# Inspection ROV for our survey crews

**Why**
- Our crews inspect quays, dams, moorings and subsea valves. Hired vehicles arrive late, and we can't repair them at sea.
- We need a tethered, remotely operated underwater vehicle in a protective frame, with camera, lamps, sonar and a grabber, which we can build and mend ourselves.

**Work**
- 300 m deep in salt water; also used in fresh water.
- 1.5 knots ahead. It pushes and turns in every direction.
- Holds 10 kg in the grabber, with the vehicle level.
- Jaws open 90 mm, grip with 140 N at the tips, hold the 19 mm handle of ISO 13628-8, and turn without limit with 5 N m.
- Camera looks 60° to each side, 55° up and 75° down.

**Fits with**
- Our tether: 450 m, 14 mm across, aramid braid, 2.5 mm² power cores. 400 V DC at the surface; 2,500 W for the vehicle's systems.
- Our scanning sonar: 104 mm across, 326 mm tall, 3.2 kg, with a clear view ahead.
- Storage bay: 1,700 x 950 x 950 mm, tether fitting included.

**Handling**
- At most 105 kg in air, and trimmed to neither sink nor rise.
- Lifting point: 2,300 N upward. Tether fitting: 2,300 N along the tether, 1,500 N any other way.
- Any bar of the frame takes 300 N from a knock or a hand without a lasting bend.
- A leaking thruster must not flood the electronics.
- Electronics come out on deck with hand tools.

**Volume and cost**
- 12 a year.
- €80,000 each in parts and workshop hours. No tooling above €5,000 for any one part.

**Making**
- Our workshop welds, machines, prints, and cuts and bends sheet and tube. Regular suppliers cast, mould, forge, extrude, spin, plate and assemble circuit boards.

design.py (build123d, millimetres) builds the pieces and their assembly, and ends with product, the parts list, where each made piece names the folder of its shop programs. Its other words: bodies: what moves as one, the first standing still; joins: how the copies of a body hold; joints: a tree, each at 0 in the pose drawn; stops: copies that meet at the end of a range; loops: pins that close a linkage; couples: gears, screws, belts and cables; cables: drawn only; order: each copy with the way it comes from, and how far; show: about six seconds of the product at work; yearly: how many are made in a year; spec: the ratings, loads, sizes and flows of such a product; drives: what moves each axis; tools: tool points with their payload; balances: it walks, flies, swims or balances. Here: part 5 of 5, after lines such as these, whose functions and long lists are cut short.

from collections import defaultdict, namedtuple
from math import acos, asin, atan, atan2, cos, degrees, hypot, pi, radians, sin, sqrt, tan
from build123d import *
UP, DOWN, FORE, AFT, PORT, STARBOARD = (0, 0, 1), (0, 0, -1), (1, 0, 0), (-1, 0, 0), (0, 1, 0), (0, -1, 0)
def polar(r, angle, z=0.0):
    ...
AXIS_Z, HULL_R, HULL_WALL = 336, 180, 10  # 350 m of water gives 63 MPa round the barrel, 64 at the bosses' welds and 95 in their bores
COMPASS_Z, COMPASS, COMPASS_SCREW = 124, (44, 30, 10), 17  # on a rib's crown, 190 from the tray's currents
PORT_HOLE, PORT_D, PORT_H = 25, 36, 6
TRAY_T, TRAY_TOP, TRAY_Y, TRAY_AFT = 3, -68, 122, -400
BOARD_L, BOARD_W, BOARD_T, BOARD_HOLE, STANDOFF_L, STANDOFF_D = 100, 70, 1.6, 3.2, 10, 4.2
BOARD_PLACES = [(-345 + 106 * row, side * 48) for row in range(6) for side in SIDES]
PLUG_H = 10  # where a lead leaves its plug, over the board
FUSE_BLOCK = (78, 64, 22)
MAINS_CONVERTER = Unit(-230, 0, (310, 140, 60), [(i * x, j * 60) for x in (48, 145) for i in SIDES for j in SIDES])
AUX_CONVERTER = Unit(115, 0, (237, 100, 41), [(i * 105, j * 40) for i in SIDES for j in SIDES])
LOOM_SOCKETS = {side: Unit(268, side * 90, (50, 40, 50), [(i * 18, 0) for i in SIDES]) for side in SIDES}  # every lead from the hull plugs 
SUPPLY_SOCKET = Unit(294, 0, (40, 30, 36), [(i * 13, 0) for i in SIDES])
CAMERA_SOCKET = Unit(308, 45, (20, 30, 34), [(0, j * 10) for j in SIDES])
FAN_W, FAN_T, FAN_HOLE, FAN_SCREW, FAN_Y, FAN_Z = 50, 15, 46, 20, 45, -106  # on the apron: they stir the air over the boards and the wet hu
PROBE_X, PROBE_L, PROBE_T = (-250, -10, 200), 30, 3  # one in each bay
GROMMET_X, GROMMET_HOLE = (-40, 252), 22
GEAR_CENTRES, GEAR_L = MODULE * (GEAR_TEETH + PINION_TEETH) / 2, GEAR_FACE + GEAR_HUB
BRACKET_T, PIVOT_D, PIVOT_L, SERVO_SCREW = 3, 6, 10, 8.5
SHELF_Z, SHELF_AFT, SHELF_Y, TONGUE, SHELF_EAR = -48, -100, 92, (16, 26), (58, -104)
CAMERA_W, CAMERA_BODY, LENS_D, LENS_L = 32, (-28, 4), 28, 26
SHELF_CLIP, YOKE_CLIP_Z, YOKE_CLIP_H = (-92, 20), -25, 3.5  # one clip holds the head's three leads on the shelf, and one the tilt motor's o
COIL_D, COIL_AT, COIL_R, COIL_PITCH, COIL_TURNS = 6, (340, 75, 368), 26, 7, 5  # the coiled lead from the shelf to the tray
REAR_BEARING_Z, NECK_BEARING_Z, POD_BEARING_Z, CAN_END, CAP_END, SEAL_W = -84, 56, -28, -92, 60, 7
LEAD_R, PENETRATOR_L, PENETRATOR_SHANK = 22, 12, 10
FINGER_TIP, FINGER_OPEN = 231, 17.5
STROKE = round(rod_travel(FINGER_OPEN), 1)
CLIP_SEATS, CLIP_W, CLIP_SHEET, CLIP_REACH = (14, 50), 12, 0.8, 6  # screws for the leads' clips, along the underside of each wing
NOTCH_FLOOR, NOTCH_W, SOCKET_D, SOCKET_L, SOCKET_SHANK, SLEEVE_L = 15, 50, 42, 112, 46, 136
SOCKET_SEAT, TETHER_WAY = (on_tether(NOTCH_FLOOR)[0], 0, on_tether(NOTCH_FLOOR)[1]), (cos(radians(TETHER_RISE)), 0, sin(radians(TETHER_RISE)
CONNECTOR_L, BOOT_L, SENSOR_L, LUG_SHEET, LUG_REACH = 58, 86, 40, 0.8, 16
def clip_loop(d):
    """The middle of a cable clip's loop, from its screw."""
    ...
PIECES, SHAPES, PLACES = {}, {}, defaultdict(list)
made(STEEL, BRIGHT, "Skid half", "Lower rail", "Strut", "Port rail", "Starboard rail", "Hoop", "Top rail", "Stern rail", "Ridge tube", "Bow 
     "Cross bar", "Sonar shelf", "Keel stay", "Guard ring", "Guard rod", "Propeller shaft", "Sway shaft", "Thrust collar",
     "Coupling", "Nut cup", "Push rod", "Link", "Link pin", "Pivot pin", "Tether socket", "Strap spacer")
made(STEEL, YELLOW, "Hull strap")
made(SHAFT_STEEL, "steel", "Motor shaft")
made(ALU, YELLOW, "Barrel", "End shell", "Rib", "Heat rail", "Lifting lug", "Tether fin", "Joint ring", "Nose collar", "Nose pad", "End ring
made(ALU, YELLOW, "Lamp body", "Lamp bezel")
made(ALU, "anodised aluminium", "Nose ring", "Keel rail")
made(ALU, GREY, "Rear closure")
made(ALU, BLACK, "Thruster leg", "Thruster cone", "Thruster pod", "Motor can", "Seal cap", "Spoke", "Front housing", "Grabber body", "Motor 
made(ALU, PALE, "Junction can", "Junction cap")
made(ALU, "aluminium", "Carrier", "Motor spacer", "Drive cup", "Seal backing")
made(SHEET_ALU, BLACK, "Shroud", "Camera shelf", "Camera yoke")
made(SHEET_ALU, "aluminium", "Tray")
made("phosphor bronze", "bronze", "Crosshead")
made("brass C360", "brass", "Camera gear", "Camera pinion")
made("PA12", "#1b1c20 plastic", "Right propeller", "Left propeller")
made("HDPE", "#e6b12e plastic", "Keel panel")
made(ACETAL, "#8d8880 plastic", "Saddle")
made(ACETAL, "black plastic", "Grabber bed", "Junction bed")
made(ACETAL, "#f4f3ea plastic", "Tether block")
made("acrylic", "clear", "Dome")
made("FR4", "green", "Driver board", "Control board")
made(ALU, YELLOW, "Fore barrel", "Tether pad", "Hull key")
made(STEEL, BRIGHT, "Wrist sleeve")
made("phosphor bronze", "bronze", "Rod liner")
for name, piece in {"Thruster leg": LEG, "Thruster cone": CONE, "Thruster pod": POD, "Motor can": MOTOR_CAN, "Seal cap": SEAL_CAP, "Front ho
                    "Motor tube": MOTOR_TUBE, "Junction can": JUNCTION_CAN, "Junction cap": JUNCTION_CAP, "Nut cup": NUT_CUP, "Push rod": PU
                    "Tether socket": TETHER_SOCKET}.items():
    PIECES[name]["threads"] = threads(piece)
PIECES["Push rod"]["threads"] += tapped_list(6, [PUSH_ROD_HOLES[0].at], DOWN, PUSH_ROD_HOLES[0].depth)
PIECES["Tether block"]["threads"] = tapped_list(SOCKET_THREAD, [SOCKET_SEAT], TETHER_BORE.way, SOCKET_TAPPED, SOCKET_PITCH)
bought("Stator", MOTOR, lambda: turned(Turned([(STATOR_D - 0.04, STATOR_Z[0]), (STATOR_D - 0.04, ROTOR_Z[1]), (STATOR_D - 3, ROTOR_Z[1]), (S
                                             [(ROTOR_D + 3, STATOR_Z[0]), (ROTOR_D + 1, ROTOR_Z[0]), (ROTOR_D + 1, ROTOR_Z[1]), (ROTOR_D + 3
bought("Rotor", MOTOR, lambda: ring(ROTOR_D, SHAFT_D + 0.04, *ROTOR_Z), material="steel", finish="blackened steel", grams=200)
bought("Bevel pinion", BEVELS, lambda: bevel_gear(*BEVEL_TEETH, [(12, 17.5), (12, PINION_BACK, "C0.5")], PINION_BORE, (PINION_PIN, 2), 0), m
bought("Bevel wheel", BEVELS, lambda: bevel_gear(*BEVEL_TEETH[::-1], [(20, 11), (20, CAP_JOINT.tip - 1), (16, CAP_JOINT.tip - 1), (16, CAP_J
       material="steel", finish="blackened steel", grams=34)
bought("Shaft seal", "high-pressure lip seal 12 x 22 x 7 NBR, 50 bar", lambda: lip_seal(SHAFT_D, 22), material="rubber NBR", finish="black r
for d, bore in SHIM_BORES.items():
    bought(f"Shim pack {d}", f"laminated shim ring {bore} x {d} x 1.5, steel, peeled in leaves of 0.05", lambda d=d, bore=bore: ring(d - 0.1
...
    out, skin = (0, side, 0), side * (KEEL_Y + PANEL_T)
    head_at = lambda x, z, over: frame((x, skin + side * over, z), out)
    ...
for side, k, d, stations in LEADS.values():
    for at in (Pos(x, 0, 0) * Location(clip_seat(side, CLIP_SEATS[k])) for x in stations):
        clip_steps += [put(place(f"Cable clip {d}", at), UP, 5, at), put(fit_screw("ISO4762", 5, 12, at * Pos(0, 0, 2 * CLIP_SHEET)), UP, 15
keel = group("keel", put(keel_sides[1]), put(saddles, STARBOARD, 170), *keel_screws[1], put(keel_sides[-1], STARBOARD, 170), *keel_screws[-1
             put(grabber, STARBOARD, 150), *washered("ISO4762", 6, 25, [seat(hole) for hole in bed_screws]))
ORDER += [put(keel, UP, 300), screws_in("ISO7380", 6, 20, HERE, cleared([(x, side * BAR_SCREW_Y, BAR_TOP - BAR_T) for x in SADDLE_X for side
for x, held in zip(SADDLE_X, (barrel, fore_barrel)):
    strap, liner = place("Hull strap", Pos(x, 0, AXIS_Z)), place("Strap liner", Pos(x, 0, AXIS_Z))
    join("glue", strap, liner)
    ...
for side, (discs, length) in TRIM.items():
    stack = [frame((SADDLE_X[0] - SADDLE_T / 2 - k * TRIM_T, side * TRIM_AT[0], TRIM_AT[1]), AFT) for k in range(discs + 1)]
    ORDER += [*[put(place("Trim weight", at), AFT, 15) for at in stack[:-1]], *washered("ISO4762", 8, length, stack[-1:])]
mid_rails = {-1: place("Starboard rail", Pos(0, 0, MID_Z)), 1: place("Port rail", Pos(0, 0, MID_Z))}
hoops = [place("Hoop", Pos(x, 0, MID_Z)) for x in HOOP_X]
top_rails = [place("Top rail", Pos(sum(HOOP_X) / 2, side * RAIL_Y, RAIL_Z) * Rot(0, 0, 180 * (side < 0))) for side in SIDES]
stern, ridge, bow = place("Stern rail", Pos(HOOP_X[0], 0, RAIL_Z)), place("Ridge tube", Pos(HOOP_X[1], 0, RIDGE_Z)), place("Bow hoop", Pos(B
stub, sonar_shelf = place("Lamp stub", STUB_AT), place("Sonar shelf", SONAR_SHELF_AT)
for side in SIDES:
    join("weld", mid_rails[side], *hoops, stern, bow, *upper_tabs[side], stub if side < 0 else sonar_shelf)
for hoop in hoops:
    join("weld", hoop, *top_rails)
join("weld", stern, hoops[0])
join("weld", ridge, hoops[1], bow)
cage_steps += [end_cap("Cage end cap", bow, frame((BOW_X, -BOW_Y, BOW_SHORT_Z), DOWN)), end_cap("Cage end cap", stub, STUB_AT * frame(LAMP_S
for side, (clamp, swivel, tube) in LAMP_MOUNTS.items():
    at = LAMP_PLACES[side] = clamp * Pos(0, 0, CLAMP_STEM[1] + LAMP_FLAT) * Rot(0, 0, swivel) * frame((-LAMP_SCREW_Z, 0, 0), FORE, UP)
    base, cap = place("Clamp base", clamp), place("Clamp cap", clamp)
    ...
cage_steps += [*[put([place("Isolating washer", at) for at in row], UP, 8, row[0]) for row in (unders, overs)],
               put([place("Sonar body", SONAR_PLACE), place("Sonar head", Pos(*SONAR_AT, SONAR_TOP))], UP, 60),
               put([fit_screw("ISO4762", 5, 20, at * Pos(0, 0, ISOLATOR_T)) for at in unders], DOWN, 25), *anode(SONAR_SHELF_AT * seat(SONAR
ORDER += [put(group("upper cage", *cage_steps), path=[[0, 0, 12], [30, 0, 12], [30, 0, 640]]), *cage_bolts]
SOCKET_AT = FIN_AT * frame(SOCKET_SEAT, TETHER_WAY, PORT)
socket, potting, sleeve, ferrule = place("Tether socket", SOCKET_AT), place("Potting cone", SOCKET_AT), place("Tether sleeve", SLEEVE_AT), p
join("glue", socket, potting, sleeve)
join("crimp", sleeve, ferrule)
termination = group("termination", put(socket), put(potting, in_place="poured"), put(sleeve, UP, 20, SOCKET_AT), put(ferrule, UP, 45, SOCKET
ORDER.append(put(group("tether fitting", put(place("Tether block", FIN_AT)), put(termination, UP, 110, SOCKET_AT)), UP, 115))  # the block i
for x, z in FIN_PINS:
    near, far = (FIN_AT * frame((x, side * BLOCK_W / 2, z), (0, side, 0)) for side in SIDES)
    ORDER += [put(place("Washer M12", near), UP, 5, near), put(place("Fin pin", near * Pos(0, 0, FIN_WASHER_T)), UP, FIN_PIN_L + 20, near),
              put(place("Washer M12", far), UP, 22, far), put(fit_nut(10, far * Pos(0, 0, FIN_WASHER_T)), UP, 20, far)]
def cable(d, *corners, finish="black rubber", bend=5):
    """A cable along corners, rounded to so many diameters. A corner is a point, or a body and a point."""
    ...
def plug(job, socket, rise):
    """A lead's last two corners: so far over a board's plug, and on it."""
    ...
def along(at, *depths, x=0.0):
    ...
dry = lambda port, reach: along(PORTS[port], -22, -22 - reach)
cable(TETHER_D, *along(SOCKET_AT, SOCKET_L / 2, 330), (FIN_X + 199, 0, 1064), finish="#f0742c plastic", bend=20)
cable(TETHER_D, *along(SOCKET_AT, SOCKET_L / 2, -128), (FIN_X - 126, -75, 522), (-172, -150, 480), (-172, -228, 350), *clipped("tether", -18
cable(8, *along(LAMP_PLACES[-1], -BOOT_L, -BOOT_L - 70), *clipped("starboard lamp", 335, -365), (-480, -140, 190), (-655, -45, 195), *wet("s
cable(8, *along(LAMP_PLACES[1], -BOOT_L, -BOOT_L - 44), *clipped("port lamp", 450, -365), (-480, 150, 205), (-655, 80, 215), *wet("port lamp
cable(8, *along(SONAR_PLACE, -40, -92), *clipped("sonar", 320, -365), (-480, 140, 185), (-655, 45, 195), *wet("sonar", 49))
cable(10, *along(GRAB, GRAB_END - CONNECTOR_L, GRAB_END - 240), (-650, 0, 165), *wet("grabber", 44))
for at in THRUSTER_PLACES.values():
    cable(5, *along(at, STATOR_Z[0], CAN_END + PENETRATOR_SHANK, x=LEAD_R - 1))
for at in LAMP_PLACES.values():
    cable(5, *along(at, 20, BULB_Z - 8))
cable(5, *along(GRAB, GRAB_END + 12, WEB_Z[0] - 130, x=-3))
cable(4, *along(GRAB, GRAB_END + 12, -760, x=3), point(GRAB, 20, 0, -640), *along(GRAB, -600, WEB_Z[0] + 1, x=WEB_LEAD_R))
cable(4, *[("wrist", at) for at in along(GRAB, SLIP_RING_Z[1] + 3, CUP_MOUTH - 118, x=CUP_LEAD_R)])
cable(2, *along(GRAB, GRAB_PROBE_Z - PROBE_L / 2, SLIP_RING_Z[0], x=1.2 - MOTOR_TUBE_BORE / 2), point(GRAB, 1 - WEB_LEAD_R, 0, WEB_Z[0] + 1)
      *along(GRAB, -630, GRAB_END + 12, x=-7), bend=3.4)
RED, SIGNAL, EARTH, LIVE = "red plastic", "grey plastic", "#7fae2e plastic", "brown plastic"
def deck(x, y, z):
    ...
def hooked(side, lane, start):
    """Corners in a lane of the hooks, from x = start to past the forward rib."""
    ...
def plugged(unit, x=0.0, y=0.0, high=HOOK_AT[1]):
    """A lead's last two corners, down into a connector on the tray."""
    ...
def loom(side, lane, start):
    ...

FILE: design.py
for name, at in THRUSTER_PLACES.items():
    x, y, z = point(at, LEAD_R, 0, CAN_END - PENETRATOR_L - 28)
    side, start = 1 if y > 1 else -1, along(at, CAN_END - PENETRATOR_L, CAN_END - PENETRATOR_L - 28, x=LEAD_R)
    if name == "aft heave":
        cable(6, *start, *loom(side, 3, -320))
    elif "heave" in name:
        cable(6, *start, (x, y, z + 56), *plugged(LOOM_SOCKETS[side], -17, -side * 10, z + 56 - AXIS_Z))
    else:
        cable(6, *start, (x, y, z + 56), *loom(side, 4 if "surge" in name else 5, x + 65))
for port, d, side, lane in (("port lamp", 5, 1, 1), ("starboard lamp", 5, 1, 2), ("sonar", 4, 1, 6), ("tether", 4, 1, 3), ("grabber", 7, -1, 0)):
    cable(d, *dry(port, 80), *loom(side, lane, -320))
cable(4, *along(PORT_PLACES[0], PORT_H - 24, -60), *loom(1, 0, 70), finish=SIGNAL)
cable(3, point(COMPASS_AT, COMPASS[0] / 2, 0, -COMPASS[2] / 2), point(COMPASS_AT, 50, 0, -COMPASS[2] / 2), *plugged(LOOM_SOCKETS[1], 17, -10, 100), finish=SIGNAL)
BILGE_Z = AXIS_Z - HULL_R + HULL_WALL + PROBE_T + 2
cable(3, *[(x, 0, BILGE_Z) for x in (PROBE_X[0], 262)], (262, 85, 200), (262, 140, 262), (262, 140, 350), *plugged(LOOM_SOCKETS[1], -17, 10, 14), finish=SIGNAL)
cable(7, *dry("tether", 70), *hooked(-1, 2, -320), *plugged(SUPPLY_SOCKET), finish=LIVE)
lug_end = lambda at, reach: [point(at, LUG_REACH + x, 0, 2) for x in (reach, 0)]
cable(3, *dry("tether", 54), point(CLOSURE_EARTH, 70, -50, 2), *lug_end(CLOSURE_EARTH, 16), finish=EARTH)
cable(3, *reversed(lug_end(CLOSURE_EARTH, 14)), (-420, 0, 400), *hooked(-1, 1, -320), (290, -100, 380), *lug_end(HULL_EARTH, 36), finish=EARTH)
cable(3, *reversed(lug_end(HULL_EARTH, 60)), *plugged(SUPPLY_SOCKET, 10, -8, 0), finish=EARTH)

# On the tray: supply
TERMINAL_Z, FUSE_TOP = -36, STANDOFF_L - TRAY_T + BOARD_T + FUSE_BLOCK[2]
MAINS_END, AUX_END = MAINS_CONVERTER.x + MAINS_CONVERTER.size[0] / 2, AUX_CONVERTER.x - AUX_CONVERTER.size[0] / 2
SUPPLY_BACK, (FUSE_X, FUSE_Y) = SUPPLY_SOCKET.x - SUPPLY_SOCKET.size[0] / 2, BOARD_PLACES[BOARD_JOBS.index("fuses")]
cable(6, deck(SUPPLY_BACK, 0, 26), deck(GROMMET_X[1], 0, 26), *[deck(x, y, TERMINAL_Z) for x, y in ((GROMMET_X[1], 0), (GROMMET_X[1], -60), (MAINS_END, -60))], finish=LIVE, bend=3.2)
cable(3, deck(SUPPLY_BACK, -10, 8), deck(SUPPLY_BACK - 16, -10, 8), *lug_end(DECK_EARTH, 31), finish=EARTH)
for end, aside, y in ((MAINS_END, -3.4, -3.4), (MAINS_END, -3.4, 3.4), (AUX_END, 3.4, -3.4), (AUX_END, 3.4, 3.4)):
    x, over = GROMMET_X[0] + aside, FUSE_TOP + 24 - y
    cable(6, deck(end, y, TERMINAL_Z), deck(x, y, TERMINAL_Z), deck(x, y, over), deck(x, FUSE_Y + 10 - y, over), deck(x, FUSE_Y + 10 - y, FUSE_TOP), finish=RED, bend=3.2)
for k, job in enumerate(job for job in BOARD_JOBS if job != "fuses"):
    x, y, over = FUSE_X - 35 + 7 * k, FUSE_Y - 24 + 7 * (k % 3), FUSE_TOP + 19 + 5 * (k % 2)
    cable(5, deck(x, y, FUSE_TOP), deck(x, y, over), *plug(job, "supply", over - FUSE_TOP + FUSE_BLOCK[2] - PLUG_H), finish=RED, bend=3.4)

# On the tray: from the loom connectors to the boards, and the bus
PLUG_TOP = STANDOFF_L - TRAY_T + BOARD_T + PLUG_H
for side, unit in LOOM_SOCKETS.items():
    drivers = [job for job, (_, y) in zip(BOARD_JOBS, BOARD_PLACES) if y * side > 0 and job not in ("fuses", "control")]
    for k, job in enumerate(reversed(drivers)):
        for socket, d, y, z in (("motor", 5, 75 + 6 * (k % 3), 38 + 6 * (k // 3)), ("encoder", 3, 77 + 3.5 * k, 32))[:1 if job == "lamps" else 2]:
            end = plug(job, socket, z - PLUG_TOP)
            cable(d, deck(unit.x - unit.size[0] / 2, side * y, z), *[deck(end[0][0] + 60, side * y, z)] * (k > 0), *end, finish="black rubber" if d == 5 else SIGNAL, bend=3.4)
for k, socket in enumerate(("depth", "leak", "compass", "sonar", "tether")):
    x, y, z = LOOM_SOCKETS[1].x - 16 + 8 * k, LOOM_SOCKETS[1].y - LOOM_SOCKETS[1].size[1] / 2, 47 - 3.5 * k
    cable(3, deck(x, y, z), deck(x, y - 24, z), *plug("control", socket, z - PLUG_TOP), finish=SIGNAL)
cable(3, *[deck(LOOM_SOCKETS[-1].x - 20, y, 47) for y in (LOOM_SOCKETS[-1].y + LOOM_SOCKETS[-1].size[1] / 2, -46)], *plug("control", "leak", 47 - PLUG_TOP), finish=SIGNAL)  # the grabber's probe
for at in FAN_PLACES:
    cable(4, point(at, FAN_W / 2, FAN_SCREW, FAN_T / 2), point(at, 85, FAN_SCREW, FAN_T / 2), *plug("control", "fans", 30), finish=RED)
BUS = ("control", "port heave", "port sway", "port surge", "lamps", "aft heave", "starboard surge", "starboard sway", "wrist", "starboard heave", "grip")
for first, second in zip(BUS, BUS[1:]):
    cable(3, *reversed(plug(first, "bus out", 18)), *plug(second, "bus in", 18), finish="blue plastic")

# The camera head's leads hang in loops that let it pan and tilt all the way: the camera's below it, and the tilt motor's above that motor, behind the dome
CLIP_X, _, CLIP_Z = clip_loop(COIL_D)
in_clip = lambda *ys: [point(SHELF_CLIP_AT, CLIP_X, -y, CLIP_Z) for y in ys]  # so far to starboard of the shelf's clip
cable(4, *[("tilt", point(HEAD, -20, 0, z)) for z in (CAMERA_W / 2, 42)], point(HEAD, -60, -35, 75), point(HEAD, -102, 62, 55), *in_clip(42, CLIP_W / 2), finish=SIGNAL)
cable(4, *[("pan", at) for at in (point(TILT_SERVO, 12, 0, -32), point(TILT_SERVO, GEAR_CENTRES + 22, 0, -32), *[point(YOKE_CLIP_AT, x, 0, YOKE_CLIP_H) for x in (22, -38)])],
      point(HEAD, -50, 95, -28), *in_clip(75, CLIP_W / 2), finish=SIGNAL, bend=4)
cable(4, point(PAN_SERVO, -12, 0, -32), point(PAN_SERVO, -38, 0, -32), point(HEAD, -102, 62, SHELF_Z - BRACKET_T - 32), *in_clip(42, CLIP_W / 2), finish=SIGNAL)

# From the clip they go on as one coiled lead, 930 long, to a plug in the mouth: the nose comes off by 500, and is set down before it is unplugged
coil = [point(Pos(*COIL_AT), *polar(COIL_R, 60 * k - 30, -COIL_PITCH * k / 6)) for k in range(6 * COIL_TURNS + 4)]
cable(COIL_D, *in_clip(CLIP_W / 2, -30), *coil, *plugged(CAMERA_SOCKET, high=coil[-1][2] - AXIS_Z - COIL_PITCH), finish=SIGNAL)
for k, socket in enumerate(("camera", "pan", "tilt")):
    y, z = CAMERA_SOCKET.y + 4 * k, CAMERA_SOCKET.size[2] - 4
    cable(3, *[deck(x, y, z) for x in (CAMERA_SOCKET.x - CAMERA_SOCKET.size[0] / 2, 240)], *plug("control", socket, z - PLUG_TOP), finish=SIGNAL, bend=3.4)

# ======================================================================== the product


def copies(name):
    shape = SHAPES[name]()
    return [at * shape for at in PLACES[name]]


if __name__ == "__main__":
    assembly = Compound(children=[
        *copies("Skid half"),  # Skid half
        *copies("Lower rail"),  # Lower rail
        *copies("Strut"),  # Strut
        *copies("Port rail"),  # Port rail
        *copies("Starboard rail"),  # Starboard rail
        *copies("Hoop"),  # Hoop
        *copies("Top rail"),  # Top rail
        *copies("Stern rail"),  # Stern rail
        *copies("Ridge tube"),  # Ridge tube
        *copies("Bow hoop"),  # Bow hoop
        *copies("Lamp stub"),  # Lamp stub
        *copies("Lower tab"),  # Lower tab
        *copies("Upper tab"),  # Upper tab
        *copies("Cross bar"),  # Cross bar
        *copies("Sonar shelf"),  # Sonar shelf
        *copies("Keel stay"),  # Keel stay
        *copies("Guard ring"),  # Guard ring
        *copies("Guard rod"),  # Guard rod
        *copies("Propeller shaft"),  # Propeller shaft
        *copies("Sway shaft"),  # Sway shaft
        *copies("Thrust collar"),  # Thrust collar
        *copies("Coupling"),  # Coupling
        *copies("Nut cup"),  # Nut cup
        *copies("Push rod"),  # Push rod
        *copies("Link"),  # Link
        *copies("Link pin"),  # Link pin
        *copies("Pivot pin"),  # Pivot pin
        *copies("Tether socket"),  # Tether socket
        *copies("Strap spacer"),  # Strap spacer
        *copies("Hull strap"),  # Hull strap
        *copies("Motor shaft"),  # Motor shaft
        *copies("Barrel"),  # Barrel
        *copies("End shell"),  # End shell
        *copies("Rib"),  # Rib
        *copies("Heat rail"),  # Heat rail
        *copies("Lifting lug"),  # Lifting lug
        *copies("Tether fin"),  # Tether fin
        *copies("Joint ring"),  # Joint ring
        *copies("Nose collar"),  # Nose collar
        *copies("Nose pad"),  # Nose pad
        *copies("End ring"),  # End ring
        *copies("Thruster boss"),  # Thruster boss
        *copies("Sensor boss"),  # Sensor boss
        *copies("Lamp body"),  # Lamp body
        *copies("Lamp bezel"),  # Lamp bezel
        *copies("Nose ring"),  # Nose ring
        *copies("Keel rail"),  # Keel rail
        *copies("Rear closure"),  # Rear closure
        *copies("Thruster leg"),  # Thruster leg
        *copies("Thruster cone"),  # Thruster cone
        *copies("Thruster pod"),  # Thruster pod
        *copies("Motor can"),  # Motor can
        *copies("Seal cap"),  # Seal cap
        *copies("Spoke"),  # Spoke
        *copies("Front housing"),  # Front housing
        *copies("Grabber body"),  # Grabber body
        *copies("Motor tube"),  # Motor tube
        *copies("Jaw head"),  # Jaw head
        *copies("Finger"),  # Finger
        *copies("Clamp base"),  # Clamp base
        *copies("Clamp cap"),  # Clamp cap
        *copies("Camera cradle"),  # Camera cradle
        *copies("Junction can"),  # Junction can
        *copies("Junction cap"),  # Junction cap
        *copies("Carrier"),  # Carrier
        *copies("Motor spacer"),  # Motor spacer
        *copies("Drive cup"),  # Drive cup
        *copies("Seal backing"),  # Seal backing
        *copies("Shroud"),  # Shroud
        *copies("Camera shelf"),  # Camera shelf
        *copies("Camera yoke"),  # Camera yoke
        *copies("Tray"),  # Tray
        *copies("Crosshead"),  # Crosshead
        *copies("Camera gear"),  # Camera gear
        *copies("Camera pinion"),  # Camera pinion
        *copies("Right propeller"),  # Right propeller
        *copies("Left propeller"),  # Left propeller
        *copies("Keel panel"),  # Keel panel
        *copies("Saddle"),  # Saddle
        *copies("Grabber bed"),  # Grabber bed
        *copies("Junction bed"),  # Junction bed
        *copies("Tether block"),  # Tether block
        *copies("Dome"),  # Dome
        *copies("Driver board"),  # Driver board
        *copies("Control board"),  # Control board
        *copies("Fore barrel"),  # Fore barrel
        *copies("Tether pad"),  # Tether pad
        *copies("Hull key"),  # Hull key
        *copies("Wrist sleeve"),  # Wrist sleeve
        *copies("Rod liner"),  # Rod liner
        *copies("Stator"),  # Stator
        *copies("Rotor"),  # Rotor
        *copies("Bevel pinion"),  # Bevel pinion
        *copies("Bevel wheel"),  # Bevel wheel
        *copies("Shaft seal"),  # Shaft seal
        *copies("Shim pack 22"),  # Shim pack 22
        *copies("Shim pack 28"),  # Shim pack 28
        *copies("Shim pack 30"),  # Shim pack 30
        *copies("Wave spring"),  # Wave spring
        *copies("Face seal seat"),  # Face seal seat
        *copies("Face seal head"),  # Face seal head
        *copies("Penetrator"),  # Penetrator
        *copies("Wrist seal"),  # Wrist seal
        *copies("Servo case"),  # Servo case
        *copies("Servo shaft"),  # Servo shaft
        *copies("Pivot screw"),  # Pivot screw
        *copies("Camera"),  # Camera
        *copies("Wrist motor"),  # Wrist motor
        *copies("Wrist motor shaft"),  # Wrist motor shaft
        *copies("Grip motor"),  # Grip motor
        *copies("Grip motor shaft"),  # Grip motor shaft
        *copies("Slip ring stator"),  # Slip ring stator
        *copies("Slip ring rotor"),  # Slip ring rotor
        *copies("Lead screw"),  # Lead screw
        *copies("Lead nut"),  # Lead nut
        *copies("Dog screw"),  # Dog screw
        *copies("Grabber band"),  # Grabber band
        *copies("Junction band"),  # Junction band
        *copies("Lamp outlet"),  # Lamp outlet
        *copies("Connector"),  # Connector
        *copies("Grabber connector"),  # Grabber connector
        *copies("Tether connector"),  # Tether connector
        *copies("Grabber inlet"),  # Grabber inlet
        *copies("Lamp connector"),  # Lamp connector
        *copies("Depth sensor"),  # Depth sensor
        *copies("Vacuum plug"),  # Vacuum plug
        *copies("Bonded seal"),  # Bonded seal
        *copies("Cage end cap"),  # Cage end cap
        *copies("Rail end cap"),  # Rail end cap
        *copies("Cable clip 6"),  # Cable clip 6
        *copies("Cable clip 8"),  # Cable clip 8
        *copies("Cable clip 14"),  # Cable clip 14
        *copies("Earth lug"),  # Earth lug
        *copies("Lead clip"),  # Lead clip
        *copies("Fan"),  # Fan
        *copies("Leak probe"),  # Leak probe
        *copies("Grabber probe"),  # Grabber probe
        *copies("Anode"),  # Anode
        *copies("Isolating washer"),  # Isolating washer
        *copies("Isolating tape"),  # Isolating tape
        *copies("Trim weight"),  # Trim weight
        *copies("Window"),  # Window
        *copies("Bulb"),  # Bulb
        *copies("Bulb spring"),  # Bulb spring
        *copies("Sonar body"),  # Sonar body
        *copies("Sonar head"),  # Sonar head
        *copies("Tether sleeve"),  # Tether sleeve
        *copies("Sleeve ferrule"),  # Sleeve ferrule
        *copies("Potting cone"),  # Potting cone
        *copies("Fin pin"),  # Fin pin
        *copies("Mains converter"),  # Mains converter
        *copies("Aux converter"),  # Aux converter
        *copies("Loom connector"),  # Loom connector
        *copies("Supply connector"),  # Supply connector
        *copies("Camera connector"),  # Camera connector
        *copies("Fuse block"),  # Fuse block
        *copies("Wedge lock"),  # Wedge lock
        *copies("Compass"),  # Compass
        *copies("Strap liner"),  # Strap liner
        *copies("Dome cushion"),  # Dome cushion
        *copies("Grommet"),  # Grommet
        *copies("Standoff"),  # Standoff
        *copies("Washer M6"),  # Washer M6
        *copies("Washer M8"),  # Washer M8
        *copies("Washer M10"),  # Washer M10
        *copies("Washer M12"),  # Washer M12
        *copies("Clip"),  # Clip
        *copies("Spring pin 3x20"),  # Spring pin 3x20
        *copies("Bearing 6001 inner"),  # Bearing 6001 inner
        *copies("Bearing 6001 outer"),  # Bearing 6001 outer
        *copies("O-ring 36.5x2"),  # O-ring 36.5x2
        *copies("Set screw M4x6"),  # Set screw M4x6
        *copies("Bearing 3200 inner"),  # Bearing 3200 inner
        *copies("Bearing 3200 outer"),  # Bearing 3200 outer
        *copies("O-ring 54.5x2"),  # O-ring 54.5x2
        *copies("O-ring 60.5x2"),  # O-ring 60.5x2
        *copies("Lock nut M8"),  # Lock nut M8
        *copies("Cap screw M4x25"),  # Cap screw M4x25
        *copies("Bearing 6900 inner"),  # Bearing 6900 inner
        *copies("Bearing 6900 outer"),  # Bearing 6900 outer
        *copies("Spring pin 2x12"),  # Spring pin 2x12
        *copies("Cap screw M4x20"),  # Cap screw M4x20
        *copies("Cap screw M3x16"),  # Cap screw M3x16
        *copies("O-ring 181x3"),  # O-ring 181x3
        *copies("Cap screw M4x8"),  # Cap screw M4x8
        *copies("Cap screw M6x25"),  # Cap screw M6x25
        *copies("O-ring 203x3"),  # O-ring 203x3
        *copies("Cap screw M5x20"),  # Cap screw M5x20
        *copies("Cap screw M4x10"),  # Cap screw M4x10
        *copies("Lock nut M4"),  # Lock nut M4
        *copies("Button screw M4x8"),  # Button screw M4x8
        *copies("Countersunk screw M3x6"),  # Countersunk screw M3x6
        *copies("Cap screw M3x25"),  # Cap screw M3x25
        *copies("Lock nut M3"),  # Lock nut M3
        *copies("Cap screw M5x12"),  # Cap screw M5x12
        *copies("O-ring 329x4"),  # O-ring 329x4
        *copies("Button screw M3x6"),  # Button screw M3x6
        *copies("Spring pin 3x8"),  # Spring pin 3x8
        *copies("Spring pin 3x10"),  # Spring pin 3x10
        *copies("Cap screw M3x8"),  # Cap screw M3x8
        *copies("Lock nut M5"),  # Lock nut M5
        *copies("Countersunk screw M5x30"),  # Countersunk screw M5x30
        *copies("Countersunk screw M5x20"),  # Countersunk screw M5x20
        *copies("Bearing 6005 inner"),  # Bearing 6005 inner
        *copies("Bearing 6005 outer"),  # Bearing 6005 outer
        *copies("O-ring 11.5x2"),  # O-ring 11.5x2
        *copies("Spring pin 4x20"),  # Spring pin 4x20
        *copies("Cap screw M4x60"),  # Cap screw M4x60
        *copies("Set screw M6x10"),  # Set screw M6x10
        *copies("Button screw M8x12"),  # Button screw M8x12
        *copies("Cap screw M6x45"),  # Cap screw M6x45
        *copies("O-ring 82.5x2"),  # O-ring 82.5x2
        *copies("Cap screw M4x12"),  # Cap screw M4x12
        *copies("O-ring 72.5x2"),  # O-ring 72.5x2
        *copies("Cap screw M4x16"),  # Cap screw M4x16
        *copies("O-ring 58.5x2"),  # O-ring 58.5x2
        *copies("Button screw M6x8"),  # Button screw M6x8
        *copies("Cap screw M6x16"),  # Cap screw M6x16
        *copies("Lock nut M6"),  # Lock nut M6
        *copies("Button screw M6x25"),  # Button screw M6x25
        *copies("Button screw M6x45"),  # Button screw M6x45
        *copies("Button screw M6x50"),  # Button screw M6x50
        *copies("Button screw M6x20"),  # Button screw M6x20
        *copies("Cap screw M8x130"),  # Cap screw M8x130
        *copies("Cap screw M8x40"),  # Cap screw M8x40
        *copies("Cap screw M8x120"),  # Cap screw M8x120
        *copies("O-ring 57x2"),  # O-ring 57x2
        *copies("Cap screw M5x25"),  # Cap screw M5x25
        *copies("Cap screw M6x20"),  # Cap screw M6x20
        *copies("Lock nut M10"),  # Lock nut M10
        *copies("O-ring 22.5x2"),  # O-ring 22.5x2
        *copies("O-ring 14.5x2"),  # O-ring 14.5x2
    ])

SPIN = {name: 1080 for name in THRUSTER_PLACES}

product = {
    "name": "Inspection ROV",
    "yearly": 12,
    "pieces": PIECES,
    "bodies": BODIES,
    "joins": JOINS,
    "joints": JOINTS,
    "stops": STOPS,
    "couples": COUPLES,
    "loops": LOOPS,
    "drives": DRIVES,
    "tools": [{"on": "Jaw head-1", "at": point(GRAB, 0, 0, FINGER_TIP - 12), "payload_kg": 10}],
    "balances": True,
    "cables": CABLES,
    "order": [*GROUPS, *ORDER],
    "show": [
        {"light": True, "move": {"pan": -50, "tilt": 30, **SPIN}, "seconds": 1.5},
        {"move": {"pan": 50, "tilt": -20, "grip": STROKE, **{name: 2 * turn for name, turn in SPIN.items()}}, "seconds": 1.5},
        {"move": {"pan": -35, "tilt": -45, "wrist": 180, **{name: 3 * turn for name, turn in SPIN.items()}}, "seconds": 2},
        {"move": {"pan": 0, "tilt": 0, "grip": 0, **{name: 4 * turn for name, turn in SPIN.items()}}, "seconds": 1.5},
    ],
    "spec": {"grams": 105000, "volts": 400, "watts": 2500, "ip": 68,
             "loads": [{"on": "Lifting lug-1", "newtons": 2300, "way": UP}, {"on": "Tether socket-1", "newtons": 2300, "way": TETHER_WAY, "at": point(SOCKET_AT, 0, 0, SOCKET_L)},
                       *[{"on": "Tether socket-1", "newtons": 1500, "way": way, "at": point(SOCKET_AT, 0, 0, SOCKET_L)} for way in (AFT, PORT)]]},
}
